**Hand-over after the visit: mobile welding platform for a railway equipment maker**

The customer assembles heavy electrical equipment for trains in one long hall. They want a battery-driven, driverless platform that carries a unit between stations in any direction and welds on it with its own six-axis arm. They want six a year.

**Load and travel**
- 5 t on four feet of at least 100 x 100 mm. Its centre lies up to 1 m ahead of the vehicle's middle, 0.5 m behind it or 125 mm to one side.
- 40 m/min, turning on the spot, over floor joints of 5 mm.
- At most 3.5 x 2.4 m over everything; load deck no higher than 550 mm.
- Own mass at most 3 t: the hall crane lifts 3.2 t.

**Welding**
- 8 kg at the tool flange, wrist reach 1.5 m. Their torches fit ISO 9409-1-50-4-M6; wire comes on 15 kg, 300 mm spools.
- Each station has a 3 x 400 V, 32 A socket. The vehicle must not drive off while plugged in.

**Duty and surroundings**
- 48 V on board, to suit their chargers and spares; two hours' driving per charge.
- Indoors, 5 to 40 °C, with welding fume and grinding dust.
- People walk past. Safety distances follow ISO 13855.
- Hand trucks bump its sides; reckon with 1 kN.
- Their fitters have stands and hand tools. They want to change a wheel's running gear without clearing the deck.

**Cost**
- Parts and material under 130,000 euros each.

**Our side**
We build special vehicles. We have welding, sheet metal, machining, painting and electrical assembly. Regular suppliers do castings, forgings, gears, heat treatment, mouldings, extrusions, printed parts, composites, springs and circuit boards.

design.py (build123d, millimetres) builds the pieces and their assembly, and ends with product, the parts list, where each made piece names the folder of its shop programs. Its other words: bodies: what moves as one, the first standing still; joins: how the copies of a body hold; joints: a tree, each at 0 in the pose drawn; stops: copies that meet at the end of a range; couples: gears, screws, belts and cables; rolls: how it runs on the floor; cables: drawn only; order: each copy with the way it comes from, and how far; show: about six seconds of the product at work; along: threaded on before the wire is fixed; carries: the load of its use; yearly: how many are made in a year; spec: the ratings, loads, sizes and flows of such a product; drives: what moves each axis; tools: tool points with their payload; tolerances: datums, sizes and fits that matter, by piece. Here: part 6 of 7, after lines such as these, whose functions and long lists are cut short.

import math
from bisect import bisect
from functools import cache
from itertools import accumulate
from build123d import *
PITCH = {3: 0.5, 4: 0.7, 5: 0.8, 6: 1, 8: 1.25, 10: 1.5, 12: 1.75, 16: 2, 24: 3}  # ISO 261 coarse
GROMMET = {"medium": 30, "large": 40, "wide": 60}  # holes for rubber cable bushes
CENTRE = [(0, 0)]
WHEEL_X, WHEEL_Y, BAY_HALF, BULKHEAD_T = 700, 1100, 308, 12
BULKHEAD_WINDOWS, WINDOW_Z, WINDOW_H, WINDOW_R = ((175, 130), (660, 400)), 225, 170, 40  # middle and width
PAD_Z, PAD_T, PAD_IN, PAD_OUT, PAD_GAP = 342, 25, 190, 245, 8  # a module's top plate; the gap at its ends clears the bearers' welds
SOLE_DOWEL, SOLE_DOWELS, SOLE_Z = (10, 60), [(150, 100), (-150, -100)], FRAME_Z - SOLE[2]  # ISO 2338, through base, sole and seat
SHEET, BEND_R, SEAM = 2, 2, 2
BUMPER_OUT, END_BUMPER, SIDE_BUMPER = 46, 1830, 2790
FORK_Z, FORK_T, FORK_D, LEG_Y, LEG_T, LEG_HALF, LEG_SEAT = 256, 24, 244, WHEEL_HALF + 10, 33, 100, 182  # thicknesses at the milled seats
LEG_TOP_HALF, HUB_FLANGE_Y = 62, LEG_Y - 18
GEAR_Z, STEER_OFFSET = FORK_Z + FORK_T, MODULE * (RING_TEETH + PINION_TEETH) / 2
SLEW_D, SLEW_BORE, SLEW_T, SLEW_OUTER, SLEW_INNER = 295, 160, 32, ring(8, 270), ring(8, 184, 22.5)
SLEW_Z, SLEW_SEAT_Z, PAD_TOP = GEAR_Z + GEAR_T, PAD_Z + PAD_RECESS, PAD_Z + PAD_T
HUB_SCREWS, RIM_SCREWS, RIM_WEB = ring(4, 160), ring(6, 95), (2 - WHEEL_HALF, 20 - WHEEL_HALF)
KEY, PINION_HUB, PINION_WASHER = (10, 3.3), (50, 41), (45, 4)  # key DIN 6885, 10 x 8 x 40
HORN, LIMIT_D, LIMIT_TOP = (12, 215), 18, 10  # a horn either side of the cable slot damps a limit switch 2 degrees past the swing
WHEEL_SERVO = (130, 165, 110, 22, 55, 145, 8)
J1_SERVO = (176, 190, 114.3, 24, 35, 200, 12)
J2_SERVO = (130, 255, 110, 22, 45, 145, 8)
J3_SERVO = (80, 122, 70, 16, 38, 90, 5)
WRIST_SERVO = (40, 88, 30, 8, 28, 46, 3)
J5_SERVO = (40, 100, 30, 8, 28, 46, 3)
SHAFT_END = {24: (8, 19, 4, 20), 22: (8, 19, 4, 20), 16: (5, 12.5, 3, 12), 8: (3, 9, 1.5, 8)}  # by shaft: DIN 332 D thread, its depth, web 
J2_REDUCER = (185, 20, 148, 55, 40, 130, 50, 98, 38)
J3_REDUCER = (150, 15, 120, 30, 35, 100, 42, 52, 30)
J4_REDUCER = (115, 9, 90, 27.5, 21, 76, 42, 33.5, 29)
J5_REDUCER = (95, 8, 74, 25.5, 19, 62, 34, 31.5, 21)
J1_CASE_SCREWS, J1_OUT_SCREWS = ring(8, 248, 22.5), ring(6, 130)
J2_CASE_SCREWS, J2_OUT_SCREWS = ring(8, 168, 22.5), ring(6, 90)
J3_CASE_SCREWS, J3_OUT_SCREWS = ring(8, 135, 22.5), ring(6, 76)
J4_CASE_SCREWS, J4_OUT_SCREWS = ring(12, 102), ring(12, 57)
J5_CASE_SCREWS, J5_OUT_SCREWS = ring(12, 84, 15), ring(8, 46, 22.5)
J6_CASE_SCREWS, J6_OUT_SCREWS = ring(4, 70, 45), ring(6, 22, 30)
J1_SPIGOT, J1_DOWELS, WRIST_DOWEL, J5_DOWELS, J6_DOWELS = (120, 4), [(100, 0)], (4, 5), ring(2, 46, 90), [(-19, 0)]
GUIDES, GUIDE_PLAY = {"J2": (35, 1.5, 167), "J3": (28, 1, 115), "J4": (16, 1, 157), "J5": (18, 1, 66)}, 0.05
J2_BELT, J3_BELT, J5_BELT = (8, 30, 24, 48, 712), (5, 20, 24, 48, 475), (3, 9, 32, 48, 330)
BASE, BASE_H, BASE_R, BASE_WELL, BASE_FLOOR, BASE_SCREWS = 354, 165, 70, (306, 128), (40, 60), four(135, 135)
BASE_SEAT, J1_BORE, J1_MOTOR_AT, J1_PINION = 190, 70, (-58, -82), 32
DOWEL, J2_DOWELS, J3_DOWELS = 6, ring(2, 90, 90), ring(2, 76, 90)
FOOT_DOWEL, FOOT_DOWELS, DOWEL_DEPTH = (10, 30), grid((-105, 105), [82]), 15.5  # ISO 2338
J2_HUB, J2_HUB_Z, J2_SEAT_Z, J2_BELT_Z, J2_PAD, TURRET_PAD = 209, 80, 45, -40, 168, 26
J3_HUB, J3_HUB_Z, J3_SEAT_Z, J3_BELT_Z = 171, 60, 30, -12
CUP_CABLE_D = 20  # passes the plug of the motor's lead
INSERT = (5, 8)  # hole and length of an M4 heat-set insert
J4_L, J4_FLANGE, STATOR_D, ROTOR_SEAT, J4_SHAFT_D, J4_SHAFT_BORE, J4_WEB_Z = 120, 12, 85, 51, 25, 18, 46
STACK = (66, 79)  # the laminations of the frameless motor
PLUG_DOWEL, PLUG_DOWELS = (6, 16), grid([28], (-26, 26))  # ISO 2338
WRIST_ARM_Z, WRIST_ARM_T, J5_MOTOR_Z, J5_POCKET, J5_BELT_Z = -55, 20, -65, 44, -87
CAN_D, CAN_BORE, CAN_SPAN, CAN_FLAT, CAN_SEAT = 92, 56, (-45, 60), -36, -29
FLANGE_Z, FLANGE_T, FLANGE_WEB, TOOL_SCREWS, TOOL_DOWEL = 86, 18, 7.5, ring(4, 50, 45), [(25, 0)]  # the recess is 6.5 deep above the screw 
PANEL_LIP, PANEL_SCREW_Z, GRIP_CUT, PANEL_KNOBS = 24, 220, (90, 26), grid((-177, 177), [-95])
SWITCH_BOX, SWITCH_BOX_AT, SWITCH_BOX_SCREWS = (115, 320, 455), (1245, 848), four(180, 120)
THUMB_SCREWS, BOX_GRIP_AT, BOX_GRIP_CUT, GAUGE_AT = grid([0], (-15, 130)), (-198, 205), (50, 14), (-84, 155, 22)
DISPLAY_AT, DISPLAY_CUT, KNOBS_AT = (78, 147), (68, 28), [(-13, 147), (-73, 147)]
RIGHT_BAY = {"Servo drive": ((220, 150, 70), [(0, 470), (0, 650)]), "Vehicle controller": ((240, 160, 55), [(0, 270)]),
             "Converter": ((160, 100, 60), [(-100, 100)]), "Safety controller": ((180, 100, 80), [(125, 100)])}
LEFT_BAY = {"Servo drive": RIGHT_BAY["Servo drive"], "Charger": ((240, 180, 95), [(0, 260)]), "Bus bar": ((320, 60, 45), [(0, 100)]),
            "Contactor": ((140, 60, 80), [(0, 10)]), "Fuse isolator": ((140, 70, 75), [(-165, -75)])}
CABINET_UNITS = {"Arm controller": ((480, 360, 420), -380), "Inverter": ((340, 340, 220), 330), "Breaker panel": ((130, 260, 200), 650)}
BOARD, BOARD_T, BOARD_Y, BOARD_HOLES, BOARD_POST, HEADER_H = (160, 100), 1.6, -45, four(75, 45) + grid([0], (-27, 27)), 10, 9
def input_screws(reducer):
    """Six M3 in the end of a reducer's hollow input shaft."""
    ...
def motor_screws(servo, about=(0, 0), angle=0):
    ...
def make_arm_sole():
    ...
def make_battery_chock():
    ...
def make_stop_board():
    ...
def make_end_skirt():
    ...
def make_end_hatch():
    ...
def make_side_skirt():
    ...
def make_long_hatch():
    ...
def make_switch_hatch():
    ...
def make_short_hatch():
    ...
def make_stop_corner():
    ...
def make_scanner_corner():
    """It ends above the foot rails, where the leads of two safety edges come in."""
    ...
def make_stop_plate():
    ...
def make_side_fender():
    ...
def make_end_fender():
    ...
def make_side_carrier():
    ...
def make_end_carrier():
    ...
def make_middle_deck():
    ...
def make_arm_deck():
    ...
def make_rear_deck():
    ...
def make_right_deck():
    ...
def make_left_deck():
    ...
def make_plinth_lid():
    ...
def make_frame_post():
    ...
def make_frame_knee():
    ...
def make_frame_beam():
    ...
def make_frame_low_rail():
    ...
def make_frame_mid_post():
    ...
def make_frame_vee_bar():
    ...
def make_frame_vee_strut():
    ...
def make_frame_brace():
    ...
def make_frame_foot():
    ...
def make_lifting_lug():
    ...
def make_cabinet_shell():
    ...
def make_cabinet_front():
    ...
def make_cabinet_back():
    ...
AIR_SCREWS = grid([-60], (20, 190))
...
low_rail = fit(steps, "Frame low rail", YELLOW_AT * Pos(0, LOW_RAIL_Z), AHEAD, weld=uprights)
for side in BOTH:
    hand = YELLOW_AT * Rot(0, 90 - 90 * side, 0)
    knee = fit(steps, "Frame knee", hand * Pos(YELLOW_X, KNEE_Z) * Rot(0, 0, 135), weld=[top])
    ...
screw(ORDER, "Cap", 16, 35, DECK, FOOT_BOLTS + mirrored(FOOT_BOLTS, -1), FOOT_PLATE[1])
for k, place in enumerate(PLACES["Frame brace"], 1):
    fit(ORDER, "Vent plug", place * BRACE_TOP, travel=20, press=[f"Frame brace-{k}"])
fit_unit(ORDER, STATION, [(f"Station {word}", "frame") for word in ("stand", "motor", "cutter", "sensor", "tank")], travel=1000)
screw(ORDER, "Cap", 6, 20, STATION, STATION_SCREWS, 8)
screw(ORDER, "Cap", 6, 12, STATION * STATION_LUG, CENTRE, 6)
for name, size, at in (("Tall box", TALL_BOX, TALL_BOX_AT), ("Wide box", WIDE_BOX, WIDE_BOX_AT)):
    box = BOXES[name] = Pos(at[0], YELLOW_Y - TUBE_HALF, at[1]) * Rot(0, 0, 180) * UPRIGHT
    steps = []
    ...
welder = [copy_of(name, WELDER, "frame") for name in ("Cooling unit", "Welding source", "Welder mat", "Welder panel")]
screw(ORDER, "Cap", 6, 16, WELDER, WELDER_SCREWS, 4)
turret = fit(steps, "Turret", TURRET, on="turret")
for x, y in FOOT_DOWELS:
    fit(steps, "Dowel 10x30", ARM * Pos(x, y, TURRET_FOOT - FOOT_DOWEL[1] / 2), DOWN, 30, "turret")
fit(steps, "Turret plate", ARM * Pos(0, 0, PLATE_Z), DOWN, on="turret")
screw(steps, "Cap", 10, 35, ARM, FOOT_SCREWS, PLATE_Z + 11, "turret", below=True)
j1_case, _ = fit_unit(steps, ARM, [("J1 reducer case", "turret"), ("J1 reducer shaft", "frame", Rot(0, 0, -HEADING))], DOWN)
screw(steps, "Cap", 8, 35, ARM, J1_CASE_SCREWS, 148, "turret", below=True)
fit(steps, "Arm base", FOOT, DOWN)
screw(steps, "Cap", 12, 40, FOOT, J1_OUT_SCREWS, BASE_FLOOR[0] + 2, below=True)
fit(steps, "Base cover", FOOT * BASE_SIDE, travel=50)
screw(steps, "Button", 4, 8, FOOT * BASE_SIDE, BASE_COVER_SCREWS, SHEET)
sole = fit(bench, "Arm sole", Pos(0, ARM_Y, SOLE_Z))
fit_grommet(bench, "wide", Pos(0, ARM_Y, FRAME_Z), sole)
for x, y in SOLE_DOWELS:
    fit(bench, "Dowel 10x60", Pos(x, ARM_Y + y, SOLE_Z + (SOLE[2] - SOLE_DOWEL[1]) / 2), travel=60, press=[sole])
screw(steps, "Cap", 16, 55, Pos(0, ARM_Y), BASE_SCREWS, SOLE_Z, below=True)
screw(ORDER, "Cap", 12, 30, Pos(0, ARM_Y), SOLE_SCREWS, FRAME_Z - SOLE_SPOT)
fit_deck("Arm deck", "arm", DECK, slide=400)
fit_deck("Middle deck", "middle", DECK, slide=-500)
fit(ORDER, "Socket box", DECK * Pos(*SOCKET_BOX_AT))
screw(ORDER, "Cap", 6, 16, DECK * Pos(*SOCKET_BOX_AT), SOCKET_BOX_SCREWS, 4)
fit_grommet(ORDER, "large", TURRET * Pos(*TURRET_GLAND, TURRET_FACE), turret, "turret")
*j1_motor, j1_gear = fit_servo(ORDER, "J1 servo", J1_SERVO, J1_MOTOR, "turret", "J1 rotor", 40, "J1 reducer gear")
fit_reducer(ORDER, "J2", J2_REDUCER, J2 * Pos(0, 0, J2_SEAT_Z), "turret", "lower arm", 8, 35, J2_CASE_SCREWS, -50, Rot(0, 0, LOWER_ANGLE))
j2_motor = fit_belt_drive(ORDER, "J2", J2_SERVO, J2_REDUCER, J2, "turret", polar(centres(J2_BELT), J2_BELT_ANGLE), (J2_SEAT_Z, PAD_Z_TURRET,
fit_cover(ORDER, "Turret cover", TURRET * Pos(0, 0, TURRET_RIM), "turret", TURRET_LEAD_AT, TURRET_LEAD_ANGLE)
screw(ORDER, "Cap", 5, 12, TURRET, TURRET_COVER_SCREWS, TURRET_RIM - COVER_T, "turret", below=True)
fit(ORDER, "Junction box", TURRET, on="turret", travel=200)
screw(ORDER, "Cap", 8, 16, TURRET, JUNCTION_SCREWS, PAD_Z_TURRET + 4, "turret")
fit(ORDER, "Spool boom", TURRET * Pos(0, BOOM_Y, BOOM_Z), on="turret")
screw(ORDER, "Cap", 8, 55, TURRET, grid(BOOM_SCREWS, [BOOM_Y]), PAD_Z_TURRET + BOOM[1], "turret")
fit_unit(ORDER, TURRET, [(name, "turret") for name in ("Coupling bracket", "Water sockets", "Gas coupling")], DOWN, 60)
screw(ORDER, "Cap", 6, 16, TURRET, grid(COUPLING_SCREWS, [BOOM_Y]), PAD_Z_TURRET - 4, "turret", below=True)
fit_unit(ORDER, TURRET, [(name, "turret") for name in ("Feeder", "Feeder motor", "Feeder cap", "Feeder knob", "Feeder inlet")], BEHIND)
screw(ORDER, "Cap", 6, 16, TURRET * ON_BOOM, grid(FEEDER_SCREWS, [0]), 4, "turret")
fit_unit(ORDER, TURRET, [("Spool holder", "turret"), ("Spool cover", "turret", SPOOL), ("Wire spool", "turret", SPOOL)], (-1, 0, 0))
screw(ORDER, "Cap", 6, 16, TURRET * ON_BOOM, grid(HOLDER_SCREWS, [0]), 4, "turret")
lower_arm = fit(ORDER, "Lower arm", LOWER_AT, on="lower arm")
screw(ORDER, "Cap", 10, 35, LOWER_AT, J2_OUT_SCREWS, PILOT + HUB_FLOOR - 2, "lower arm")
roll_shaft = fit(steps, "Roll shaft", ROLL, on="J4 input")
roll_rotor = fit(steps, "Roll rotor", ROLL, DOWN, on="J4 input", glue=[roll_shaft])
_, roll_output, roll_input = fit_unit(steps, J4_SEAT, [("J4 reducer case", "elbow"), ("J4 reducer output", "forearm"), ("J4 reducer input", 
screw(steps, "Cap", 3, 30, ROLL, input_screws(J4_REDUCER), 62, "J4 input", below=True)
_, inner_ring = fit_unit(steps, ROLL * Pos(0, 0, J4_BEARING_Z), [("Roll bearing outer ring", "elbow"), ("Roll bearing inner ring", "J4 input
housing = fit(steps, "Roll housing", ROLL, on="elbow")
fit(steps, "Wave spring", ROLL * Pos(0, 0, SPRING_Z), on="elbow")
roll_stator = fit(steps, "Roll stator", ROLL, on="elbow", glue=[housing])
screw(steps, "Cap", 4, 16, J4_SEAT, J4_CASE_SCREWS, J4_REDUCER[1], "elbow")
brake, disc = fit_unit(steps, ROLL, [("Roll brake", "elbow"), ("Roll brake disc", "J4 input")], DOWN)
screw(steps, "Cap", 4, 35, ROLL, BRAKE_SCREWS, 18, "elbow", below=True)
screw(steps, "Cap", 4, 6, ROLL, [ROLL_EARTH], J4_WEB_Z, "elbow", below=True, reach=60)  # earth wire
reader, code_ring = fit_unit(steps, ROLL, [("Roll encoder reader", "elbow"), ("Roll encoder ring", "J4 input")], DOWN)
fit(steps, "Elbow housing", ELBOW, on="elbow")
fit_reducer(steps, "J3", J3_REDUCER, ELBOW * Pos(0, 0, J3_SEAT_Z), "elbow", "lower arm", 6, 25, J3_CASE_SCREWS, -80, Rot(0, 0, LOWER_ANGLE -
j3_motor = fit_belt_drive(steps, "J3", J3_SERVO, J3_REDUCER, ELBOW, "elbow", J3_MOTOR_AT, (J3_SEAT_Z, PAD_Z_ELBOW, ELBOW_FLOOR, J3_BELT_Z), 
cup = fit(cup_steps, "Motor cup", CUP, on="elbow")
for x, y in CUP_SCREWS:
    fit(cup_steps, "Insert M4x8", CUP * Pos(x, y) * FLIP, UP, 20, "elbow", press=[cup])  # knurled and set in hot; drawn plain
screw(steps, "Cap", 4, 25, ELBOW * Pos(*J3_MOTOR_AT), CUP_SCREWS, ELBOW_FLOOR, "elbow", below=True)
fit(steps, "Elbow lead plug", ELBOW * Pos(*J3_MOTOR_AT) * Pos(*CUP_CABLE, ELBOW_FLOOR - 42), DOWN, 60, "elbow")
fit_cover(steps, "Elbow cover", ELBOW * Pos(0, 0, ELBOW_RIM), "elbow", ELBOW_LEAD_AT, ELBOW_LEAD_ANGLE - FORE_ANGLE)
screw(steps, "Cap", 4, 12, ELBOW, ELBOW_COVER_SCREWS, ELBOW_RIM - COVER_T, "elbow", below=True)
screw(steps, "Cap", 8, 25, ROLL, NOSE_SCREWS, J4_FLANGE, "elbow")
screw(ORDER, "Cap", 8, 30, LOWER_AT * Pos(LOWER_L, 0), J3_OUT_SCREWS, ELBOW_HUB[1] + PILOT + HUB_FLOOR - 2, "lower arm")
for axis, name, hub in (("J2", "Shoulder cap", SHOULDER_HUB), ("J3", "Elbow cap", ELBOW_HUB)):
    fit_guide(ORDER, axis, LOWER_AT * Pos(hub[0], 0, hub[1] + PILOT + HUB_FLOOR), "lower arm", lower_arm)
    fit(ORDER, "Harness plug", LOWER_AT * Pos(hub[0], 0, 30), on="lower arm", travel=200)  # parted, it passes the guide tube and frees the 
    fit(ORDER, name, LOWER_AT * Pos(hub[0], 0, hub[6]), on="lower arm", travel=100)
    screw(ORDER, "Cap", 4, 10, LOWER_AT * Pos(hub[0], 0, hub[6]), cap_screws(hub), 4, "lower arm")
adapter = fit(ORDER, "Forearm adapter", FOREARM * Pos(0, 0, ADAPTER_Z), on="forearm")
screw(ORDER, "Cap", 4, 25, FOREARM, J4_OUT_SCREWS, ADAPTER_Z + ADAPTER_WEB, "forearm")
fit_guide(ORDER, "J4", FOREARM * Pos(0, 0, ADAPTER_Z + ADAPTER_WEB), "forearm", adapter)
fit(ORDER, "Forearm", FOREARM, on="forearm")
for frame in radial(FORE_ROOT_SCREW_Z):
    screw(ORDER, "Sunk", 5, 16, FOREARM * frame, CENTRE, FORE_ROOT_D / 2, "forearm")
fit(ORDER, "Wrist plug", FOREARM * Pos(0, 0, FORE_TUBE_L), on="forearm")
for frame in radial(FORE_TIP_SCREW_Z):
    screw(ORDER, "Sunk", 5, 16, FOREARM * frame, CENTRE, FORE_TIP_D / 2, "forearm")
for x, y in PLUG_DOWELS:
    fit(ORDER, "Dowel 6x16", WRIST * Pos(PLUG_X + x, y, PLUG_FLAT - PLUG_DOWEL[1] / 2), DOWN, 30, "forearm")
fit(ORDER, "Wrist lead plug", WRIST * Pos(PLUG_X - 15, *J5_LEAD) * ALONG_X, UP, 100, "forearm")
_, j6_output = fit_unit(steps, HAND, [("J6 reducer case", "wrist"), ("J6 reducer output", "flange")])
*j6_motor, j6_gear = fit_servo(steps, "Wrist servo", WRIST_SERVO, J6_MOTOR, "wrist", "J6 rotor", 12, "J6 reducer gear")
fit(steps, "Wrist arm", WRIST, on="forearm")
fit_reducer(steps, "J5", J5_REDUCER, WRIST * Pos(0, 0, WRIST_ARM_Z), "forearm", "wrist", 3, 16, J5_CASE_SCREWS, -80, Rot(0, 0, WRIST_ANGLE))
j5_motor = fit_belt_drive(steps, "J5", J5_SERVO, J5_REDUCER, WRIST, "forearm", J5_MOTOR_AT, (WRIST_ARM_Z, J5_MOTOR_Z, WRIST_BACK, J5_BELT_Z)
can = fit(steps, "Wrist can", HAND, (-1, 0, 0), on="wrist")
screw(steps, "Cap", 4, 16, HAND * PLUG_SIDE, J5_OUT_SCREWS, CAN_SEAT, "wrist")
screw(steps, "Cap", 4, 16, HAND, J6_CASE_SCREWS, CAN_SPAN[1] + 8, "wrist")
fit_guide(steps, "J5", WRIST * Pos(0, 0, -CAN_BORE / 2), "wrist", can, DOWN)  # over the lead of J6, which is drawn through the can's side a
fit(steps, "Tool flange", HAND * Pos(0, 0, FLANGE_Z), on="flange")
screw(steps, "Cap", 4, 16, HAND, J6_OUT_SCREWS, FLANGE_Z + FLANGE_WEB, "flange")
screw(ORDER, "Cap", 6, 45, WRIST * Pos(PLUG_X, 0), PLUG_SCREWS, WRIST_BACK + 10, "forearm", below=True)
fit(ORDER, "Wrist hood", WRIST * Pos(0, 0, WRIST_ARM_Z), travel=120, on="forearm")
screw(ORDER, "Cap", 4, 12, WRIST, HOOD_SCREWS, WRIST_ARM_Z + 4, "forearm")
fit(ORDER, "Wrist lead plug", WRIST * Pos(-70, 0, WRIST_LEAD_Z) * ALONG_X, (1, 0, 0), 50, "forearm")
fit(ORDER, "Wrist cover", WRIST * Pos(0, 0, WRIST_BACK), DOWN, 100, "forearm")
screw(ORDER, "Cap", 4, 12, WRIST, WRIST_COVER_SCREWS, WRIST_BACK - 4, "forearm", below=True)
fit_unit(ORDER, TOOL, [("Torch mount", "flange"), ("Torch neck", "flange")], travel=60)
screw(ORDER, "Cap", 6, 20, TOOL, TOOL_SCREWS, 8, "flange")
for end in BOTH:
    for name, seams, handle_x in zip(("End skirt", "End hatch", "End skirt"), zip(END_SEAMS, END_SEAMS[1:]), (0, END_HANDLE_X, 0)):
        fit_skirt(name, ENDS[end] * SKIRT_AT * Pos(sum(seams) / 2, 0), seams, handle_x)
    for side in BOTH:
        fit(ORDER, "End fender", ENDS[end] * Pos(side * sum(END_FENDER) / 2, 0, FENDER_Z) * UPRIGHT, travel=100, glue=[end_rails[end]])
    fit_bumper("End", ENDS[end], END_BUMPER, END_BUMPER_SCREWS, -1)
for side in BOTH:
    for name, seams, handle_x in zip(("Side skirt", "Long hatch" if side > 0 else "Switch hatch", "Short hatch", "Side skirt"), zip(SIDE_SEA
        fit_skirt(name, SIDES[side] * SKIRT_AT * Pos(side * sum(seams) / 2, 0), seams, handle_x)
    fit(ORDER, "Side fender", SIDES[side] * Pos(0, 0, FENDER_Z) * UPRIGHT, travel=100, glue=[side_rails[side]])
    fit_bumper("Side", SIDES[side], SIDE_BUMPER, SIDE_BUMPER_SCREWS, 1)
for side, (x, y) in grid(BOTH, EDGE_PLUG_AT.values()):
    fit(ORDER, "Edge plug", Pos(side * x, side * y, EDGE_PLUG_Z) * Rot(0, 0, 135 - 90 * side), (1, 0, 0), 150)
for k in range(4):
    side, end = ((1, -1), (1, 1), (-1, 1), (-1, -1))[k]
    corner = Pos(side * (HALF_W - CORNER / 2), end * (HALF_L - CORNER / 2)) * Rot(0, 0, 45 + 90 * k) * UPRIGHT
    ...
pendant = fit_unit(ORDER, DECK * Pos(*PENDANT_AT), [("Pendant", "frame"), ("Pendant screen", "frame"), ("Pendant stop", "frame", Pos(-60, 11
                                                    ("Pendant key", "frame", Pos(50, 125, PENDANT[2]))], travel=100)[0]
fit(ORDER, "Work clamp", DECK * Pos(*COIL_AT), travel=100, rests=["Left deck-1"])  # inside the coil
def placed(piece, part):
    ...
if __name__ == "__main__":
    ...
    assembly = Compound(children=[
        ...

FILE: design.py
        *placed("Battery chock", make_battery_chock()),  # Battery chock
        *placed("Servo drive", make_unit(LEFT_BAY["Servo drive"][0])),  # Servo drive
        *placed("Vehicle controller", make_unit(RIGHT_BAY["Vehicle controller"][0])),  # Vehicle controller
        *placed("Converter", make_unit(RIGHT_BAY["Converter"][0])),  # Converter
        *placed("Safety controller", make_unit(RIGHT_BAY["Safety controller"][0])),  # Safety controller
        *placed("Charger", make_unit(LEFT_BAY["Charger"][0])),  # Charger
        *placed("Bus bar", make_unit(LEFT_BAY["Bus bar"][0])),  # Bus bar
        *placed("Contactor", make_unit(LEFT_BAY["Contactor"][0])),  # Contactor
        *placed("Fuse isolator", make_fuse_isolator()),  # Fuse isolator
        *placed("Isolator handle", make_isolator_handle()),  # Isolator handle
        *placed("Standoff", make_standoff()),  # Standoff
        *placed("Stop board", make_stop_board()),  # Stop board
        *placed("Guidance sensor", make_guidance_sensor()),  # Guidance sensor
        *placed("Light strip", make_light_strip()),  # Light strip
        *placed("Middle deck", make_middle_deck()),  # Middle deck
        *placed("Arm deck", make_arm_deck()),  # Arm deck
        *placed("Rear deck", make_rear_deck()),  # Rear deck
        *placed("Wide grommet", make_grommet(GROMMET["wide"], 8)),  # Wide grommet
        *placed("Right deck", make_right_deck()),  # Right deck
        *placed("Clinch nut M6", make_clinch_nut(6)),  # Clinch nut M6
        *placed("Medium grommet", make_grommet(GROMMET["medium"], 8)),  # Medium grommet
        *placed("Left deck", make_left_deck()),  # Left deck
        *placed("Plinth lid", make_plinth_lid()),  # Plinth lid
        *placed("Lifting plug", make_lifting_plug()),  # Lifting plug
        *placed("Arm controller", make_unit(CABINET_UNITS["Arm controller"][0])),  # Arm controller
        *placed("Inverter", make_unit(CABINET_UNITS["Inverter"][0])),  # Inverter
        *placed("Breaker panel", make_unit(CABINET_UNITS["Breaker panel"][0])),  # Breaker panel
        *placed("Cabinet shell", make_cabinet_shell()),  # Cabinet shell
        *placed("Earth stud", make_earth_stud()),  # Earth stud
        *placed("Clinch nut M4", make_clinch_nut(4)),  # Clinch nut M4
        *placed("Mains inlet", make_mains_inlet()),  # Mains inlet
        *placed("Switch box", make_switch_box()),  # Switch box
        *placed("Switch knob", make_switch_knob()),  # Switch knob
        *placed("Fan frame", make_fan_frame()),  # Fan frame
        *placed("Fan rotor", make_fan_rotor()),  # Fan rotor
        *placed("Fan leads", make_fan_leads()),  # Fan leads
        *placed("Filter hood", make_filter_hood()),  # Filter hood
        *placed("Filter mat", make_filter_mat()),  # Filter mat
        *placed("Panel seal", make_panel_seal()),  # Panel seal
        *placed("Nyloc nut M4", make_nyloc_nut(4)),  # Nyloc nut M4
        *placed("Cabinet front", make_cabinet_front()),  # Cabinet front
        *placed("Cabinet grip", make_bezel(GRIP_CUT, 14)),  # Cabinet grip
        *placed("Panel knob", make_panel_knob()),  # Panel knob
        *placed("Cabinet back", make_cabinet_back()),  # Cabinet back
        *placed("Cylinder holder", make_cylinder_holder()),  # Cylinder holder
        *placed("Gas cylinder", make_gas_cylinder()),  # Gas cylinder
        *placed("Frame beam", make_frame_beam()),  # Frame beam
        *placed("Lifting lug", make_lifting_lug()),  # Lifting lug
        *placed("Frame vee strut", make_frame_vee_strut()),  # Frame vee strut
        *placed("Frame vee bar", make_frame_vee_bar()),  # Frame vee bar
        *placed("Frame mid post", make_frame_mid_post()),  # Frame mid post
        *placed("Frame low rail", make_frame_low_rail()),  # Frame low rail
        *placed("Frame knee", make_frame_knee()),  # Frame knee
        *placed("Frame post", make_frame_post()),  # Frame post
        *placed("Frame brace", make_frame_brace()),  # Frame brace
        *placed("Frame foot", make_frame_foot()),  # Frame foot
        *placed("Station stand", make_station_stand()),  # Station stand
        *placed("Station motor", make_station_motor()),  # Station motor
        *placed("Station cutter", make_station_cutter()),  # Station cutter
        *placed("Station sensor", make_station_sensor()),  # Station sensor
        *placed("Station tank", make_station_tank()),  # Station tank
        *placed("Tall box body", make_tall_box_body()),  # Tall box body
        *placed("Terminal rail", make_terminal_rail()),  # Terminal rail
        *placed("Tower foot", make_tower_foot()),  # Tower foot
        *placed("Tower green lens", make_tower_lens()),  # Tower green lens
        *placed("Tower amber lens", make_tower_lens()),  # Tower amber lens
        *placed("Tower red lens", make_tower_lens()),  # Tower red lens
        *placed("Tower cap", make_tower_cap()),  # Tower cap
        *placed("Contact block", make_contact_block()),  # Contact block
        *placed("Tall box cover", make_tall_box_cover()),  # Tall box cover
        *placed("Wide box body", make_wide_box_body()),  # Wide box body
        *placed("Wide box cover", make_wide_box_cover()),  # Wide box cover
        *placed("Display", make_bezel(DISPLAY_CUT, 4)),  # Display
        *placed("Selector knob", make_button(28)),  # Selector knob
        *placed("Air unit", make_air_unit()),  # Air unit
        *placed("Air gauge", make_air_gauge()),  # Air gauge
        *placed("Box grip", make_bezel(BOX_GRIP_CUT, 4)),  # Box grip
        *placed("Thumb screw", make_thumb_screw()),  # Thumb screw
        *placed("Vent plug", make_vent_plug()),  # Vent plug
        *placed("Cooling unit", make_cooling_unit()),  # Cooling unit
        *placed("Welding source", make_welding_source()),  # Welding source
        *placed("Welder mat", make_welder_mat()),  # Welder mat
        *placed("Welder panel", make_welder_panel()),  # Welder panel
        *placed("Socket box", make_socket_box()),  # Socket box
        *placed("Turret", make_turret()),  # Turret
        *placed("Dowel 10x30", make_dowel(*FOOT_DOWEL)),  # Dowel 10x30
        *placed("Turret plate", make_turret_plate()),  # Turret plate
        *placed("J1 reducer case", make_j1_reducer_case()),  # J1 reducer case
        *placed("J1 reducer shaft", make_j1_reducer_shaft()),  # J1 reducer shaft
        *placed("Arm base", make_arm_base()),  # Arm base
        *placed("Base cover", make_base_cover()),  # Base cover
        *placed("Dowel 10x60", make_dowel(*SOLE_DOWEL)),  # Dowel 10x60
        *placed("Arm sole", make_arm_sole()),  # Arm sole
        *placed("Large grommet", make_grommet(GROMMET["large"], 12)),  # Large grommet
        *placed("J1 servo stator", make_servo_stator(J1_SERVO)),  # J1 servo stator
        *placed("J1 servo rotor", make_servo_rotor(J1_SERVO)),  # J1 servo rotor
        *placed("J1 servo brake", make_servo_brake(J1_SERVO)),  # J1 servo brake
        *placed("J1 servo encoder", make_servo_encoder(J1_SERVO)),  # J1 servo encoder
        *placed("J1 reducer gear", make_input_gear(J1_PINION, J1_SERVO, 47)),  # J1 reducer gear
        *placed("J2 reducer case", make_reducer_case(J2_REDUCER, 8, J2_CASE_SCREWS)),  # J2 reducer case
        *placed("J2 reducer output", make_reducer_output(J2_REDUCER, 10, J2_OUT_SCREWS, J2_DOWELS)),  # J2 reducer output
        *placed("J2 reducer input", make_reducer_input(J2_REDUCER)),  # J2 reducer input
        *placed("J2 servo stator", make_servo_stator(J2_SERVO)),  # J2 servo stator
        *placed("J2 servo rotor", make_servo_rotor(J2_SERVO)),  # J2 servo rotor
        *placed("J2 servo brake", make_servo_brake(J2_SERVO)),  # J2 servo brake
        *placed("J2 servo encoder", make_servo_encoder(J2_SERVO)),  # J2 servo encoder
        *placed("J2 motor pulley", make_motor_pulley(J2_BELT, J2_SERVO, PAD_Z_TURRET - J2_BELT_Z)),  # J2 motor pulley
        *placed("Washer M8", make_washer(8)),  # Washer M8
        *placed("Nyloc nut M8", make_nyloc_nut(8)),  # Nyloc nut M8
        *placed("J2 reducer pulley", make_reducer_pulley(J2_BELT, J2_REDUCER, J2_BELT_Z - J2_SEAT_Z)),  # J2 reducer pulley
        *placed("J2 belt", make_belt(J2_BELT)),  # J2 belt
        *placed("Turret cover", make_turret_cover()),  # Turret cover
        *placed("Lead holder", make_lead_holder()),  # Lead holder
        *placed("Junction box", make_junction_box()),  # Junction box
        *placed("Spool boom", make_spool_boom()),  # Spool boom
        *placed("Coupling bracket", make_coupling_bracket()),  # Coupling bracket
        *placed("Water sockets", make_water_sockets()),  # Water sockets
        *placed("Gas coupling", make_gas_coupling()),  # Gas coupling
        *placed("Feeder", make_feeder()),  # Feeder
        *placed("Feeder motor", make_feeder_motor()),  # Feeder motor
        *placed("Feeder cap", make_feeder_cap()),  # Feeder cap
        *placed("Feeder knob", make_feeder_knob()),  # Feeder knob
        *placed("Feeder inlet", make_feeder_inlet()),  # Feeder inlet
        *placed("Spool holder", make_spool_holder()),  # Spool holder
        *placed("Spool cover", make_spool_cover()),  # Spool cover
        *placed("Wire spool", make_wire_spool()),  # Wire spool
        *placed("Lower arm", make_lower_arm()),  # Lower arm
        *placed("Roll shaft", make_roll_shaft()),  # Roll shaft
        *placed("Roll rotor", make_ring(61.8, ROTOR_SEAT, *STACK)),  # Roll rotor
        *placed("J4 reducer case", make_reducer_case(J4_REDUCER, 4, J4_CASE_SCREWS)),  # J4 reducer case
        *placed("J4 reducer output", make_reducer_output(J4_REDUCER, 4, J4_OUT_SCREWS)),  # J4 reducer output
        *placed("J4 reducer input", make_reducer_input(J4_REDUCER)),  # J4 reducer input
        *placed("Roll housing", make_roll_housing()),  # Roll housing
        *placed("Wave spring", make_wave_spring()),  # Wave spring
        *placed("Roll bearing outer ring", make_roll_bearing_outer_ring()),  # Roll bearing outer ring
        *placed("Roll bearing inner ring", make_roll_bearing_inner_ring()),  # Roll bearing inner ring
        *placed("Roll stator", make_roll_stator()),  # Roll stator
        *placed("Roll brake", make_roll_brake()),  # Roll brake
        *placed("Roll brake disc", make_roll_brake_disc()),  # Roll brake disc
        *placed("Roll encoder reader", make_ring(52, 31, 13, 18)),  # Roll encoder reader
        *placed("Roll encoder ring", make_ring(42, 24.06, 7, 12)),  # Roll encoder ring
        *placed("Elbow housing", make_elbow_housing()),  # Elbow housing
        *placed("J3 reducer case", make_reducer_case(J3_REDUCER, 6, J3_CASE_SCREWS)),  # J3 reducer case
        *placed("J3 reducer output", make_reducer_output(J3_REDUCER, 8, J3_OUT_SCREWS, J3_DOWELS)),  # J3 reducer output
        *placed("J3 reducer input", make_reducer_input(J3_REDUCER)),  # J3 reducer input
        *placed("J3 servo stator", make_servo_stator(J3_SERVO)),  # J3 servo stator
        *placed("J3 servo rotor", make_servo_rotor(J3_SERVO)),  # J3 servo rotor
        *placed("J3 servo brake", make_servo_brake(J3_SERVO)),  # J3 servo brake
        *placed("J3 servo encoder", make_servo_encoder(J3_SERVO)),  # J3 servo encoder
        *placed("J3 motor pulley", make_motor_pulley(J3_BELT, J3_SERVO, PAD_Z_ELBOW - J3_BELT_Z)),  # J3 motor pulley
        *placed("Washer M5", make_washer(5)),  # Washer M5
        *placed("Nyloc nut M5", make_nyloc_nut(5)),  # Nyloc nut M5
        *placed("J3 reducer pulley", make_reducer_pulley(J3_BELT, J3_REDUCER, J3_BELT_Z - J3_SEAT_Z)),  # J3 reducer pulley
        *placed("J3 belt", make_belt(J3_BELT)),  # J3 belt
        *placed("Motor cup", make_motor_cup()),  # Motor cup
        *placed("Insert M4x8", make_ring(INSERT[0], 4, -INSERT[1], 0)),  # Insert M4x8
        *placed("Elbow lead plug", make_ring(CUP_CABLE_D - 2, 9, 0, 36)),  # Elbow lead plug
        *placed("Elbow cover", make_elbow_cover()),  # Elbow cover
        *placed("J2 guide tube", make_j2_guide_tube()),  # J2 guide tube
        *placed("J2 tube bush", make_tube_bush("J2")),  # J2 tube bush
        *placed("J3 guide tube", make_j3_guide_tube()),  # J3 guide tube
        *placed("J3 tube bush", make_tube_bush("J3")),  # J3 tube bush
        *placed("J4 guide tube", make_j4_guide_tube()),  # J4 guide tube
        *placed("J4 tube bush", make_tube_bush("J4")),  # J4 tube bush
        *placed("J5 guide tube", make_j5_guide_tube()),  # J5 guide tube
        *placed("J5 tube bush", make_tube_bush("J5")),  # J5 tube bush
        *placed("Harness plug", make_ring(24, 21, 0, 45)),  # Harness plug
        *placed("Shoulder cap", make_shoulder_cap()),  # Shoulder cap
        *placed("Elbow cap", make_elbow_cap()),  # Elbow cap
        *placed("Forearm adapter", make_forearm_adapter()),  # Forearm adapter
        *placed("Forearm", make_forearm()),  # Forearm
        *placed("Wrist plug", make_wrist_plug()),  # Wrist plug
        *placed("Dowel 6x16", make_dowel(*PLUG_DOWEL)),  # Dowel 6x16
        *placed("J6 reducer case", make_tool_reducer_case()),  # J6 reducer case
        *placed("J6 reducer output", make_tool_reducer_output()),  # J6 reducer output
        *placed("Wrist servo stator", make_servo_stator(WRIST_SERVO)),  # Wrist servo stator
        *placed("Wrist servo rotor", make_servo_rotor(WRIST_SERVO)),  # Wrist servo rotor
        *placed("Wrist servo brake", make_servo_brake(WRIST_SERVO)),  # Wrist servo brake
        *placed("Wrist servo encoder", make_servo_encoder(WRIST_SERVO)),  # Wrist servo encoder
        *placed("J6 reducer gear", make_input_gear(13, WRIST_SERVO, 32.5)),  # J6 reducer gear
        *placed("Wrist arm", make_wrist_arm()),  # Wrist arm
        *placed("J5 reducer case", make_reducer_case(J5_REDUCER, 3, J5_CASE_SCREWS)),  # J5 reducer case
        *placed("J5 reducer output", make_reducer_output(J5_REDUCER, 4, J5_OUT_SCREWS, J5_DOWELS[1:], WRIST_DOWEL, J5_DOWELS[:1])),  # J5 reducer output
        *placed("J5 reducer input", make_reducer_input(J5_REDUCER)),  # J5 reducer input
        *placed("J5 servo stator", make_servo_stator(J5_SERVO)),  # J5 servo stator
        *placed("J5 servo rotor", make_servo_rotor(J5_SERVO)),  # J5 servo rotor
        *placed("J5 servo brake", make_servo_brake(J5_SERVO)),  # J5 servo brake
        *placed("J5 servo encoder", make_servo_encoder(J5_SERVO)),  # J5 servo encoder
        *placed("J5 motor pulley", make_motor_pulley(J5_BELT, WRIST_SERVO, J5_MOTOR_Z - J5_BELT_Z)),  # J5 motor pulley
        *placed("Washer M3", make_washer(3)),  # Washer M3
        *placed("Nyloc nut M3", make_nyloc_nut(3)),  # Nyloc nut M3
        *placed("J5 reducer pulley", make_reducer_pulley(J5_BELT, J5_REDUCER, J5_BELT_Z - WRIST_ARM_Z)),  # J5 reducer pulley
        *placed("J5 belt", make_belt(J5_BELT)),  # J5 belt
        *placed("Wrist can", make_wrist_can()),  # Wrist can
        *placed("Tool flange", make_tool_flange()),  # Tool flange
        *placed("Wrist hood", make_wrist_hood()),  # Wrist hood
        *placed("Wrist lead plug", make_ring(12, 6, 0, 36)),  # Wrist lead plug
        *placed("Wrist cover", make_wrist_cover()),  # Wrist cover
        *placed("Torch mount", make_torch_mount()),  # Torch mount
        *placed("Torch neck", make_torch_neck()),  # Torch neck
        *placed("Stop corner", make_stop_corner()),  # Stop corner
        *placed("Stop plate", make_stop_plate()),  # Stop plate
        *placed("Stop collar", make_stop_collar()),  # Stop collar
        *placed("Stop mushroom", make_stop_mushroom()),  # Stop mushroom
        *placed("Reset button", make_button(30)),  # Reset button
        *placed("Scanner corner", make_scanner_corner()),  # Scanner corner
        *placed("Scanner", make_scanner()),  # Scanner
        *placed("Back-off key", make_key_switch()),  # Back-off key
        *placed("End skirt", make_end_skirt()),  # End skirt
        *placed("End hatch", make_end_hatch()),  # End hatch
        *placed("Handle", make_handle()),  # Handle
        *placed("End fender", make_end_fender()),  # End fender
        *placed("End carrier", make_end_carrier()),  # End carrier
        *placed("End safety edge", make_safety_edge(END_BUMPER)),  # End safety edge
        *placed("Side skirt", make_side_skirt()),  # Side skirt
        *placed("Long hatch", make_long_hatch()),  # Long hatch
        *placed("Switch hatch", make_switch_hatch()),  # Switch hatch
        *placed("Short hatch", make_short_hatch()),  # Short hatch
        *placed("Side fender", make_side_fender()),  # Side fender
        *placed("Side carrier", make_side_carrier()),  # Side carrier
        *placed("Side safety edge", make_safety_edge(SIDE_BUMPER)),  # Side safety edge
        *placed("Edge plug", make_ring(10, 4, 0, 40)),  # Edge plug
        *placed("Pendant", make_pendant()),  # Pendant
        *placed("Pendant screen", make_pendant_screen()),  # Pendant screen
        *placed("Pendant stop", make_stop_mushroom()),  # Pendant stop
        *placed("Pendant key", make_pendant_key()),  # Pendant key
        *placed("Work clamp", make_work_clamp()),  # Work clamp
        *placed("Button screw M4x8", make_button_screw(4, 8)),  # Button screw M4x8
        *placed("Button screw M4x10", make_button_screw(4, 10)),  # Button screw M4x10
        *placed("Button screw M4x16", make_button_screw(4, 16)),  # Button screw M4x16
        *placed("Button screw M5x10", make_button_screw(5, 10)),  # Button screw M5x10
        *placed("Button screw M6x12", make_button_screw(6, 12)),  # Button screw M6x12
        *placed("Cap screw M3x6", make_cap_screw(3, 6)),  # Cap screw M3x6
        *placed("Cap screw M3x8", make_cap_screw(3, 8)),  # Cap screw M3x8
        *placed("Cap screw M3x12", make_cap_screw(3, 12)),  # Cap screw M3x12
        *placed("Cap screw M3x16", make_cap_screw(3, 16)),  # Cap screw M3x16
        *placed("Cap screw M3x20", make_cap_screw(3, 20)),  # Cap screw M3x20
        *placed("Cap screw M3x30", make_cap_screw(3, 30)),  # Cap screw M3x30
        *placed("Cap screw M4x6", make_cap_screw(4, 6)),  # Cap screw M4x6
        *placed("Cap screw M4x10", make_cap_screw(4, 10)),  # Cap screw M4x10
        *placed("Cap screw M4x12", make_cap_screw(4, 12)),  # Cap screw M4x12
        *placed("Cap screw M4x16", make_cap_screw(4, 16)),  # Cap screw M4x16
        *placed("Cap screw M4x25", make_cap_screw(4, 25)),  # Cap screw M4x25
        *placed("Cap screw M4x35", make_cap_screw(4, 35)),  # Cap screw M4x35
        *placed("Cap screw M5x12", make_cap_screw(5, 12)),  # Cap screw M5x12
        *placed("Cap screw M5x30", make_cap_screw(5, 30)),  # Cap screw M5x30
        *placed("Cap screw M6x10", make_cap_screw(6, 10)),  # Cap screw M6x10
        *placed("Cap screw M6x12", make_cap_screw(6, 12)),  # Cap screw M6x12
        *placed("Cap screw M6x16", make_cap_screw(6, 16)),  # Cap screw M6x16
        *placed("Cap screw M6x20", make_cap_screw(6, 20)),  # Cap screw M6x20
        *placed("Cap screw M6x25", make_cap_screw(6, 25)),  # Cap screw M6x25
        *placed("Cap screw M6x45", make_cap_screw(6, 45)),  # Cap screw M6x45
        *placed("Cap screw M8x16", make_cap_screw(8, 16)),  # Cap screw M8x16
        *placed("Cap screw M8x20", make_cap_screw(8, 20)),  # Cap screw M8x20
        *placed("Cap screw M8x25", make_cap_screw(8, 25)),  # Cap screw M8x25
        *placed("Cap screw M8x30", make_cap_screw(8, 30)),  # Cap screw M8x30
        *placed("Cap screw M8x35", make_cap_screw(8, 35)),  # Cap screw M8x35
        *placed("Cap screw M8x40", make_cap_screw(8, 40)),  # Cap screw M8x40
        *placed("Cap screw M8x55", make_cap_screw(8, 55)),  # Cap screw M8x55
        *placed("Cap screw M10x20", make_cap_screw(10, 20)),  # Cap screw M10x20
        *placed("Cap screw M10x35", make_cap_screw(10, 35)),  # Cap screw M10x35
        *placed("Cap screw M10x65", make_cap_screw(10, 65)),  # Cap screw M10x65
        *placed("Cap screw M12x25", make_cap_screw(12, 25)),  # Cap screw M12x25
        *placed("Cap screw M12x30", make_cap_screw(12, 30)),  # Cap screw M12x30
        *placed("Cap screw M12x40", make_cap_screw(12, 40)),  # Cap screw M12x40
        *placed("Cap screw M12x50", make_cap_screw(12, 50)),  # Cap screw M12x50
        *placed("Cap screw M12x100", make_cap_screw(12, 100)),  # Cap screw M12x100
        *placed("Cap screw M16x35", make_cap_screw(16, 35)),  # Cap screw M16x35
        *placed("Cap screw M16x55", make_cap_screw(16, 55)),  # Cap screw M16x55
        *placed("Sunk screw M5x12", make_sunk_screw(5, 12)),  # Sunk screw M5x12
        *placed("Sunk screw M5x16", make_sunk_screw(5, 16)),  # Sunk screw M5x16
    ])

# ================================================================ product

S355, S235, ALU, RED, YELLOW_PAINT, PALE, ORANGE = "structural steel S355", "mild steel S235", "aluminium 6061-T6", "#cf2a1c paint", "#e9b412 paint", "#c9c4ad paint", "#ee5226 paint"
MADE = [
    (S355, RED, "Side rail, End rail, Side foot rail, End foot rail, Main beam, Bay beam, Bulkhead, Skirt post, Corner post, Arm seat, Seat rib, Lifting block, Foot pad, "
                "Side joist, Short joist, Middle joist, Pad bearer, Plinth front, Plinth side, Plinth corner, Plinth back, Bumper web, Battery ledge"),
    (S355, "dark grey paint", "Front wheel pad, Rear wheel pad, Rocker cheek, Rocker tie, Rocker boss, Fork plate, Fork leg, Wheel rim"),
    (S235, RED, "Right tray, Left tray, Battery stop, Cable tray, End skirt, End hatch, Side skirt, Long hatch, Switch hatch, Short hatch, Stop corner, Scanner corner"),
    (S235, "#b52016 paint", "Cabinet shell, Cabinet front, Cabinet back"),
    (S235, "black paint", "Stop plate"),
    (S235, "zinc steel", "Keeper, Pinion washer, Battery chock"),
    (S355, "zinc steel", "Steering bracket, Steering pillar, Arm sole, Battery strap"),
    (S355, PALE, "Tall box body, Wide box body"),
    (S235, PALE, "Tall box cover, Wide box cover, Plinth cover"),
    (S355, YELLOW_PAINT, "Frame post, Frame knee, Frame beam, Frame low rail, Frame mid post, Frame vee bar, Frame vee strut, Frame brace, Frame foot, Lifting lug"),
    ("steel C45", "blackened steel", "Ring gear, Roll shaft, Tool flange"),
    ("alloy steel 42CrMo4", "blackened steel", "Pinion"),
    ("hardened shaft steel", "steel", "Rocker pin"),
    ("phosphor bronze", "bronze", "Rocker bush"),
    ("stainless steel 304", "steel", "J2 guide tube, J3 guide tube, J4 guide tube, J5 guide tube"),
    ("aluminium 5052-H32", "#c8c2aa aluminium", "Middle deck, Arm deck, Rear deck, Right deck, Left deck, Plinth lid"),
    ("aluminium 5052-H32", "#8c94ac paint", "Base cover"),
    ("aluminium 6063-T6", "aluminium", "Side carrier, End carrier"),
    ("rubber EPDM", "black rubber", "Side fender, End fender, Strap pad"),
    ("cast iron", PALE, "Arm base, Turret"),
    ("aluminium A356", PALE, "Lower arm"),
    ("aluminium A356", ORANGE, "Elbow housing, Forearm"),
    (ALU, PALE, "Turret plate, Turret cover, Spool boom"),
    (ALU, ORANGE, "Elbow cover, Roll housing, Wrist plug, Wrist arm, Wrist can"),
    (ALU, "aluminium", "Forearm adapter, Centring ring"),
    ("PA12", ORANGE, "Shoulder cap, Elbow cap, Motor cup, Wrist cover, Wrist hood"),
    ("FR4", "green", "Stop board"),
]
PIECES = {name: {"folder": name.lower().replace(" ", "_"), "material": material, "finish": finish} for material, finish, names in MADE for name in names.split(", ")}
STANDARDS = {"Cap": "ISO4762", "Button": "ISO7380", "Sunk": "ISO10642"}
STANDARDS |= {"Clinch": "CLINCH", "Nyloc": "ISO10511", "Washer": "ISO7089", "Dowel": "ISO2338", "Insert": "INSERT", "Hex": "ISO4032", "Tie": "ROD"}

# Screws are of class 10.9. Those without a locking nut go in with medium threadlocker, which isn't drawn
PIECES |= {name: {"bought": f"{STANDARDS[name.split()[0]]} {name.split()[-1]}"} for name in PLACES if name.split()[0] in STANDARDS}


def threads(m, z0, z1, at=CENTRE, male=False, pitch=None):
    return [{"male": male, "d": m, "pitch": pitch or PITCH[m], "from": [x, y, z0], "to": [x, y, z1]} for x, y in at]


def buy(sold_as, *parts):
    """Each part of a bought unit: name, material, finish, grams, and its threads if it has any."""
    for name, material, finish, grams, *tapped in parts:
        PIECES[name] = {"bought": sold_as, "material": material, "finish": finish, "grams": grams, **({"threads": tapped[0]} if tapped else {})}


def end_thread(servo):
    m, depth = SHAFT_END[servo[3]][:2]
    return threads(m, servo[4], servo[4] - depth)


BLACK, STEEL = "#26272a paint", "steel"
for name, servo, sold_as, grams in (
        ("Wheel servo", WHEEL_SERVO, "servo motor 48 V 2500 W, 7.96 N m, 3000 rpm, 61 A, with 24 V brake and encoder", 9500),
        ("J1 servo", J1_SERVO, "AC servo motor 400 V 2000 W, 9.55 N m, with 24 V brake and absolute encoder", 15500),
        ("J2 servo", J2_SERVO, "AC servo motor 400 V 1500 W, 7.16 N m, with 24 V brake and absolute encoder", 11000),
        ("J3 servo", J3_SERVO, "AC servo motor 400 V 750 W, 2.39 N m, with 24 V brake, absolute encoder and flying lead", 3000),
        ("J5 servo", J5_SERVO, "AC servo motor 150 W, 0.48 N m, 6000 rpm, with 24 V brake, absolute encoder and flying lead", 800),
        ("Wrist servo", WRIST_SERVO, "AC servo motor 100 W, 0.32 N m, 6000 rpm, with 24 V brake, absolute encoder and flying lead", 600)):
    buy(sold_as, (f"{name} stator", STEEL, BLACK, 0.55 * grams), (f"{name} rotor", STEEL, STEEL, 0.22 * grams, end_thread(servo)),
        (f"{name} brake", STEEL, BLACK, 0.18 * grams), (f"{name} encoder", "aluminium", BLACK, 0.05 * grams))
for name, sold_as, grams, size, m, screws in (
        ("J2", "cycloidal reducer, hollow, 50 to 1, 490 N m, bore 38, with angular contact bearings and seals", 11000, J2_REDUCER, 10, J2_OUT_SCREWS),
        ("J3", "cycloidal reducer, hollow, 80 to 1, 265 N m, bore 30, with angular contact bearings and seals", 5200, J3_REDUCER, 8, J3_OUT_SCREWS),
        ("J4", "strain wave reducer, sealed hollow size 25, 80 to 1, 63 N m, with crossed roller bearing", 2050, J4_REDUCER, 4, J4_OUT_SCREWS),
        ("J5", "strain wave reducer, sealed hollow size 20, 80 to 1, 34 N m, with crossed roller bearing", 1000, J5_REDUCER, 4, J5_OUT_SCREWS)):
    buy(sold_as, (f"{name} reducer case", STEEL, "grey steel", 0.5 * grams), (f"{name} reducer input", STEEL, STEEL, 0.1 * grams, threads(3, -size[7], 7 - size[7], input_screws(size))),
        (f"{name} reducer output", STEEL, STEEL, 0.4 * grams, threads(m, size[4], size[4] - 2.5 * m, screws)))
buy("cycloidal reducer, hollow, 120 to 1, 980 N m, bore 60, with centre gear, input gear, angular contact bearings and seals",
    ("J1 reducer case", STEEL, "grey steel", 11000), ("J1 reducer gear", STEEL, STEEL, 100),
    ("J1 reducer shaft", STEEL, STEEL, 10000, threads(12, BASE_FLOOR[1], BASE_FLOOR[1] + 28, J1_OUT_SCREWS)))
buy("strain wave reducer, gearhead size 17, 80 to 1, 22 N m, with crossed roller bearing",
    ("J6 reducer case", STEEL, "grey steel", 450, threads(3, CAN_SPAN[1] - 9, CAN_SPAN[1] - 1, motor_screws(WRIST_SERVO))), ("J6 reducer gear", STEEL, STEEL, 15),
    ("J6 reducer output", STEEL, STEEL, 220, threads(4, FLANGE_Z, FLANGE_Z - 10, J6_OUT_SCREWS)))
for name, belt, grams in (("J2", J2_BELT, 750), ("J3", J3_BELT, 190), ("J5", J5_BELT, 25)):
    buy(f"timing belt HTD {belt[0]}M, {belt[1]} wide, {belt[4]} long", (f"{name} belt", "rubber", "black rubber", grams / 5))
    PIECES[f"{name} belt"]["flexible"] = True
    for role, teeth, share, hub in (("reducer", belt[3], 1, "plain, bored and drilled to order"), ("motor", belt[2], 0.3, "flanged, keyed")):
        buy(f"timing pulley HTD {belt[0]}M, {teeth} teeth, {belt[1]} belt, {hub}", (f"{name} {role} pulley", "aluminium", "aluminium", grams * share))
buy("frameless servo motor 85 x 13, bore 51, 1.4 N m, 400 W", ("Roll stator", STEEL, "copper", 300), ("Roll rotor", STEEL, STEEL, 80))
buy("spring-applied brake 2 N m, 24 V, hollow hub 24", ("Roll brake", STEEL, BLACK, 520), ("Roll brake disc", STEEL, STEEL, 60))
buy("absolute ring encoder, bore 24, 19 bit, multi-turn", ("Roll encoder reader", "FR4", "green plastic", 12), ("Roll encoder ring", STEEL, STEEL, 35))
PIECES |= {f"Roll bearing {which} ring": {"bought": "BEARING 6805"} for which in ("outer", "inner")}
buy("MIG robot torch 500 A with collision sensor, flange ISO 9409-1-50", ("Torch mount", "aluminium", BLACK, 900), ("Torch neck", "copper", "copper", 500))
buy("crossed roller slewing bearing 160 x 295 x 35, rings offset 3, sealed, static 173 kN",
    ("Slewing outer ring", STEEL, STEEL, 6500, threads(10, SLEW_SEAT_Z, SLEW_SEAT_Z - SLEW_T, SLEW_OUTER)), ("Slewing inner ring", STEEL, STEEL, 5300))
buy("planetary wheel hub reducer 50 to 1, 400 N m, 45 kN, with taper roller bearings and seal",
    ("Hub reducer case", STEEL, "dark grey paint", 12000, threads(12, LEG_Y, HUB_FLANGE_Y, HUB_SCREWS)), ("Hub reducer sun", STEEL, STEEL, 320),
    ("Hub reducer output", STEEL, STEEL, 4500, threads(12, RIM_WEB[1], RIM_WEB[1] + 26, RIM_SCREWS)))
buy("press-on tyre 250 x 140 x 200, polyurethane 95 Shore A cast on a steel band bored to H7, 4200 kg", ("Tyre", "polyurethane", "#8a5a3a plastic", 2450), ("Tyre band", STEEL, STEEL, 3540))
buy("cable clamp 18, P-clip 15 wide", ("Wheel cable clamp", STEEL, "zinc steel", 12))
buy("servo gear motor 48 V 750 W, 2.39 N m, planetary size 115, 70 to 1, absolute encoder",
    ("Steering gearhead", STEEL, "#d2381c paint", 5600), ("Steering servo", STEEL, BLACK, 2700),
    ("Steering shaft", STEEL, STEEL, 650, threads(12, GEAR_Z + PINION_HUB[1] - 1, GEAR_Z + PINION_HUB[1] - 29)))
buy("inductive limit switch M18 x 1, 24 V, normally closed", ("Limit switch", "brass", "steel", 90, threads(LIMIT_D, PAD_T - 5, PAD_T + LIMIT_TOP, male=True, pitch=1)))
buy("lock nut M18 x 1", ("Lock nut", "brass", "steel", 9, threads(LIMIT_D, 0, -5, pitch=1)))
buy("traction battery, AGM block 12 V 240 Ah", ("Battery", "PP", "#3f9b3a plastic", 68000))
buy("insulating boot for a battery pole of 18 and a lead of 70 mm2", ("Pole boot", "rubber EPDM", "black rubber", 6))
buy("heat-shrink sleeve 52 to 13, 155 long", ("Strap sleeve", "LDPE", "black plastic", 16))
for name, sold_as, finish, grams in (
        ("Servo drive", "two-axis servo drive 48 V, 180 A and 60 A peak, with two-channel safe torque off, safe speed signals and brake output", "aluminium", 2600),
        ("Vehicle controller", "vehicle controller 24 V with CAN and radio link", "dark grey paint", 1800),
        ("Safety controller", "safety controller 24 V, PL e, with test pulses, monitored reset, contactor feedback, safe speed and four pairs of safe outputs", YELLOW_PAINT, 900),
        ("Converter", "DC converter 48 V to 24 V, 600 W", "aluminium", 1200),
        ("Charger", "battery charger 230 V to 48 V, 30 A, with mains fuse and drive-off interlock", "aluminium", 4800),
        ("Contactor", "two-pole main contactor 48 V 400 A with precharge and mirror contact, coil 24 V", "black plastic", 900),
        ("Bus bar", "covered distribution block 48 V with two fuses 100 A", "grey plastic", 1100),
        ("Arm controller", "six-axis robot controller 400 V 2 kVA with servo amplifiers, brake outputs and safe stop", "light grey paint", 45000),
        ("Inverter", "inverter 48 V to 3 x 400 V, 3 kVA", "#2c5fa8 paint", 28000),
        ("Breaker panel", "covered distribution unit 400 V: two residual current devices type B 30 mA, breakers 25 A, 10 A, 6 A and 2 A, "
                          "two contactors with mirror contacts, earth terminal", "grey plastic", 4200)):
    buy(sold_as, (name, "aluminium", finish, grams))
buy("two-pole battery isolator 400 A with lockable handle, main fuse 200 A and auxiliary fuses 100 A, 40 A and 20 A",
    ("Fuse isolator", "PA6", "dark grey plastic", 1200), ("Isolator handle", "PA6", "#e5352b plastic", 50))
for size, hole in GROMMET.items():
    buy(f"push-in rubber grommet for a {hole} hole", (f"{size.capitalize()} grommet", "rubber EPDM", "black rubber", hole / 5))
buy("axial fan 120 x 120 x 38, 24 V, 185 m3/h", ("Fan frame", "pbt, glass-filled", "black plastic", 179.8),
    ("Fan rotor", "pbt, glass-filled, on a steel ring magnet", "dark grey plastic", 124.0), ("Fan leads", "copper wire in pvc", "red and black plastic", 0.18))
for name, (_, width) in zip(("Lane guard", "Bay guard"), BULKHEAD_WINDOWS):
    buy(f"rubber grommet strip for a {BULKHEAD_T} edge, cut to the window", (name, "rubber EPDM", "black rubber", (width + WINDOW_H) / 10))
buy("louvred inlet filter 200 x 340 with gasket and washable mat G3, IP54", ("Filter hood", "ABS V0", "light grey plastic", 420), ("Filter mat", "felt", "white felt", 20))
buy("self-adhesive edge seal, hollow EPDM profile, cut to the panel", ("Panel seal", "rubber EPDM", "black rubber", 200))
buy("rubber-lined cable clamp 32 with hanger", ("Harness clamp", STEEL, "zinc steel", 70))
buy("self-adhesive cable clip, stand-off 20", ("Cable clip", "PA6", "black plastic", 3))
buy("shim ring 60 x 75 x 1, steel, DIN 988", ("Shim", STEEL, STEEL, 12))
buy("earthing weld stud M6 x 16 with contact flange 14, earth lug and nut", ("Earth stud", STEEL, "copper", 10))
buy("appliance inlet IEC 60309, 3 x 400 V 32 A, IP67, with neutral, earth pin, flap and two positively opened plug-present contacts 24 V", ("Mains inlet", "PA6", "#c0281e plastic", 280))
buy("gas cylinder 5 l, argon and CO2, 200 bar, with valve and regulator to 6 bar", ("Gas cylinder", STEEL, "#3a4a42 paint", 9500))
buy("floor holder for a 140 cylinder", ("Cylinder holder", STEEL, "zinc steel", 2900))
buy("welding work clamp 400 A", ("Work clamp", "brass", "brass", 450))
buy("lead holder with swivel eye 22, M6 stud", ("Lead holder", "PA6", "black plastic", 20, threads(6, 0, -8, male=True)))
buy("keyed in-line harness plug 24 across, four motor leads", ("Harness plug", "PA6", "black plastic", 9))
buy("keyed in-line plug 12 across, one motor lead", ("Wrist lead plug", "PA6", "black plastic", 3))
buy("keyed hybrid plug and socket 42 across, 3 x 75 A, with brake, encoder and limit switch contacts, on a bracket", ("Module plug", "aluminium", "aluminium", 180))
buy("keyed in-line plug M8, four poles", ("Edge plug", "PA6", "black plastic", 6))
buy("keyed in-line plug 18 across, one motor lead", ("Elbow lead plug", "PA6", "black plastic", 7))
for axis, (d, wall, _) in GUIDES.items():
    buy(f"nylon end bush for tube {d} x {wall}", (f"{axis} tube bush", "PA6", "black plastic", d / 50))
buy("wave spring washer for a 37 bearing, 60 N", ("Wave spring", "spring steel", "blackened steel", 1))
PIECES["Wave spring"]["flexible"] = True
buy("hexagon spacer M3 x 10, male and female", ("Standoff", "brass", "brass", 2, threads(3, 0, -6, male=True) + threads(3, BOARD_POST, 3)))
buy("magnetic guidance sensor 24 V, on a slotted aluminium bracket", ("Guidance sensor", "aluminium", YELLOW_PAINT, 450))
buy("safety laser scanner 24 V 6 W, 270 degrees, protective field 5 m, two safe outputs, switched fields, with bracket", ("Scanner", "PC", "black plastic", 900))
buy("LED light bar 24 V 20 W, blue-white", ("Light strip", "PC", "#b9ccff plastic", 450))
buy("screw plug M24, red", ("Lifting plug", "PA6", "#d8452e plastic", 30, threads(24, 0, -25, male=True)))
buy("recessed snap-in handle 125 x 80", ("Handle", "PA6", "black plastic", 45))
buy("snap-in grip 98 x 34", ("Cabinet grip", "PA6", "light grey plastic", 30))
buy("mushroom knob 44, M6 stud", ("Panel knob", "PA6", "black plastic", 35, threads(6, 0, -8, male=True)))
buy("snap-in grip 58 x 22", ("Box grip", "PA6", "black plastic", 10))
buy("thumb screw 24, M4 stud", ("Thumb screw", "PA6", "light grey plastic", 7, threads(4, 0, -8, male=True)))
buy("push-in rubber plug for a 12.5 hole", ("Vent plug", "rubber EPDM", "grey rubber", 2))
buy("snap-in panel meter 24 V", ("Display", "PC", "dark grey plastic", 40))
for word, length in (("End", END_BUMPER), ("Side", SIDE_BUMPER)):
    buy(f"contact safety edge 46 x 34, {length} long, two channels", (f"{word} safety edge", "rubber EPDM", "black rubber", 0.75 * length))
BARREL = threads(22, 0, -16, male=True, pitch=1.5)
buy("emergency stop operator 22 mm, 40 mm head, twist release", ("Stop collar", "PA6", "#e3c23a plastic", 25, BARREL), ("Stop mushroom", "PA6", "#e5352b plastic", 15))
buy("lit push button 22 mm, amber", ("Reset button", "PC", "#e8791c plastic", 20, BARREL))
buy("selector operator 22 mm", ("Selector knob", "PA6", "black plastic", 20, BARREL))
buy("key switch operator 22 mm, spring return", ("Back-off key", "PA6", "black plastic", 40, BARREL))
buy("clamping nut M22 with terminal and contact block, 24 V", ("Contact block", "PA6", "dark grey plastic", 35, threads(22, -SHEET, -18, pitch=1.5)))
buy("signal tower 24 V, 70 mm, three lamps", ("Tower foot", "PA6", "black plastic", 120, BARREL), ("Tower cap", "PA6", "black plastic", 20),
    *((f"Tower {colour} lens", "PC", f"{shade} plastic", 90) for colour, shade in (("green", "#1f7a6c"), ("amber", "#ee8a18"), ("red", "#d61f1f"))))
buy("terminal strip on a 15 rail, 32 ways of 2.5 mm2 in two groups with a partition, 24 V", ("Terminal rail", "PA6", "grey plastic", 200))
buy("enclosure extractor fan unit 400 V 40 W, 160 m3/h, IP54, with outlet filter, gasket and lockable mains switch 32 A", ("Switch box", STEEL, "#c4c9d2 paint", 11000, threads(6, 0, 14, SWITCH_BOX_SCREWS)), ("Switch knob", "PA6", "black plastic", 40))
buy("gas filter and regulator unit with gauge", ("Air unit", "aluminium", PALE, 1500, threads(5, 0, 8, AIR_SCREWS)), ("Air gauge", "ABS", "dark grey plastic", 45))
buy("torch cleaning station 24 V with reamer, cutter and spray tank", ("Station stand", STEEL, PALE, 14000), ("Station motor", STEEL, "#4a4a48 paint", 1800),
    ("Station cutter", STEEL, "#6f6d64 paint", 2500), ("Station sensor", "PA6", "black plastic", 5), ("Station tank", "HDPE", "#deded6 plastic", 1200))
buy("MIG welding set 400 V 320 A with cooling unit", ("Cooling unit", STEEL, RED, 24000), ("Welding source", STEEL, RED, 35000),
    ("Welder mat", "PP", "black plastic", 500), ("Welder panel", "PC", "#5c6e70 plastic", 500))
buy("welding socket box 400 A", ("Socket box", "aluminium", PALE, 1500))
buy("teach pendant 24 V with stop button and mode key", ("Pendant", "ABS", "#5d6b7a plastic", 1400), ("Pendant screen", "PC", "#b4b0a8 plastic", 150),
    ("Pendant key", "PA6", "black plastic", 15), ("Pendant stop", "PA6", "#f0622a plastic", 15))
buy("MIG feed unit 42 V 150 W, four rolls", ("Feeder", "aluminium", "aluminium", 3200), ("Feeder motor", STEEL, BLACK, 1700), ("Feeder cap", "PA6", "#ee4a20 plastic", 60),
    ("Feeder knob", "PA6", "black plastic", 25), ("Feeder inlet", "brass", "brass", 90))
buy("spool holder with cover, tangential outlet and 15 kg spool D300, hub 52", ("Spool holder", "aluminium", "#a9a79c paint", 1400), ("Spool cover", "PP", "#25282b plastic", 900), ("Wire spool", STEEL, "copper", 15000))
buy("encoder battery and brake release box", ("Junction box", "aluminium", "#c3c7cc paint", 1100))
buy("quick coupling unit for shielding gas and cooling water", ("Coupling bracket", STEEL, PALE, 400), ("Water sockets", "PA6", "black plastic", 300), ("Gas coupling", "brass", "brass", 300))
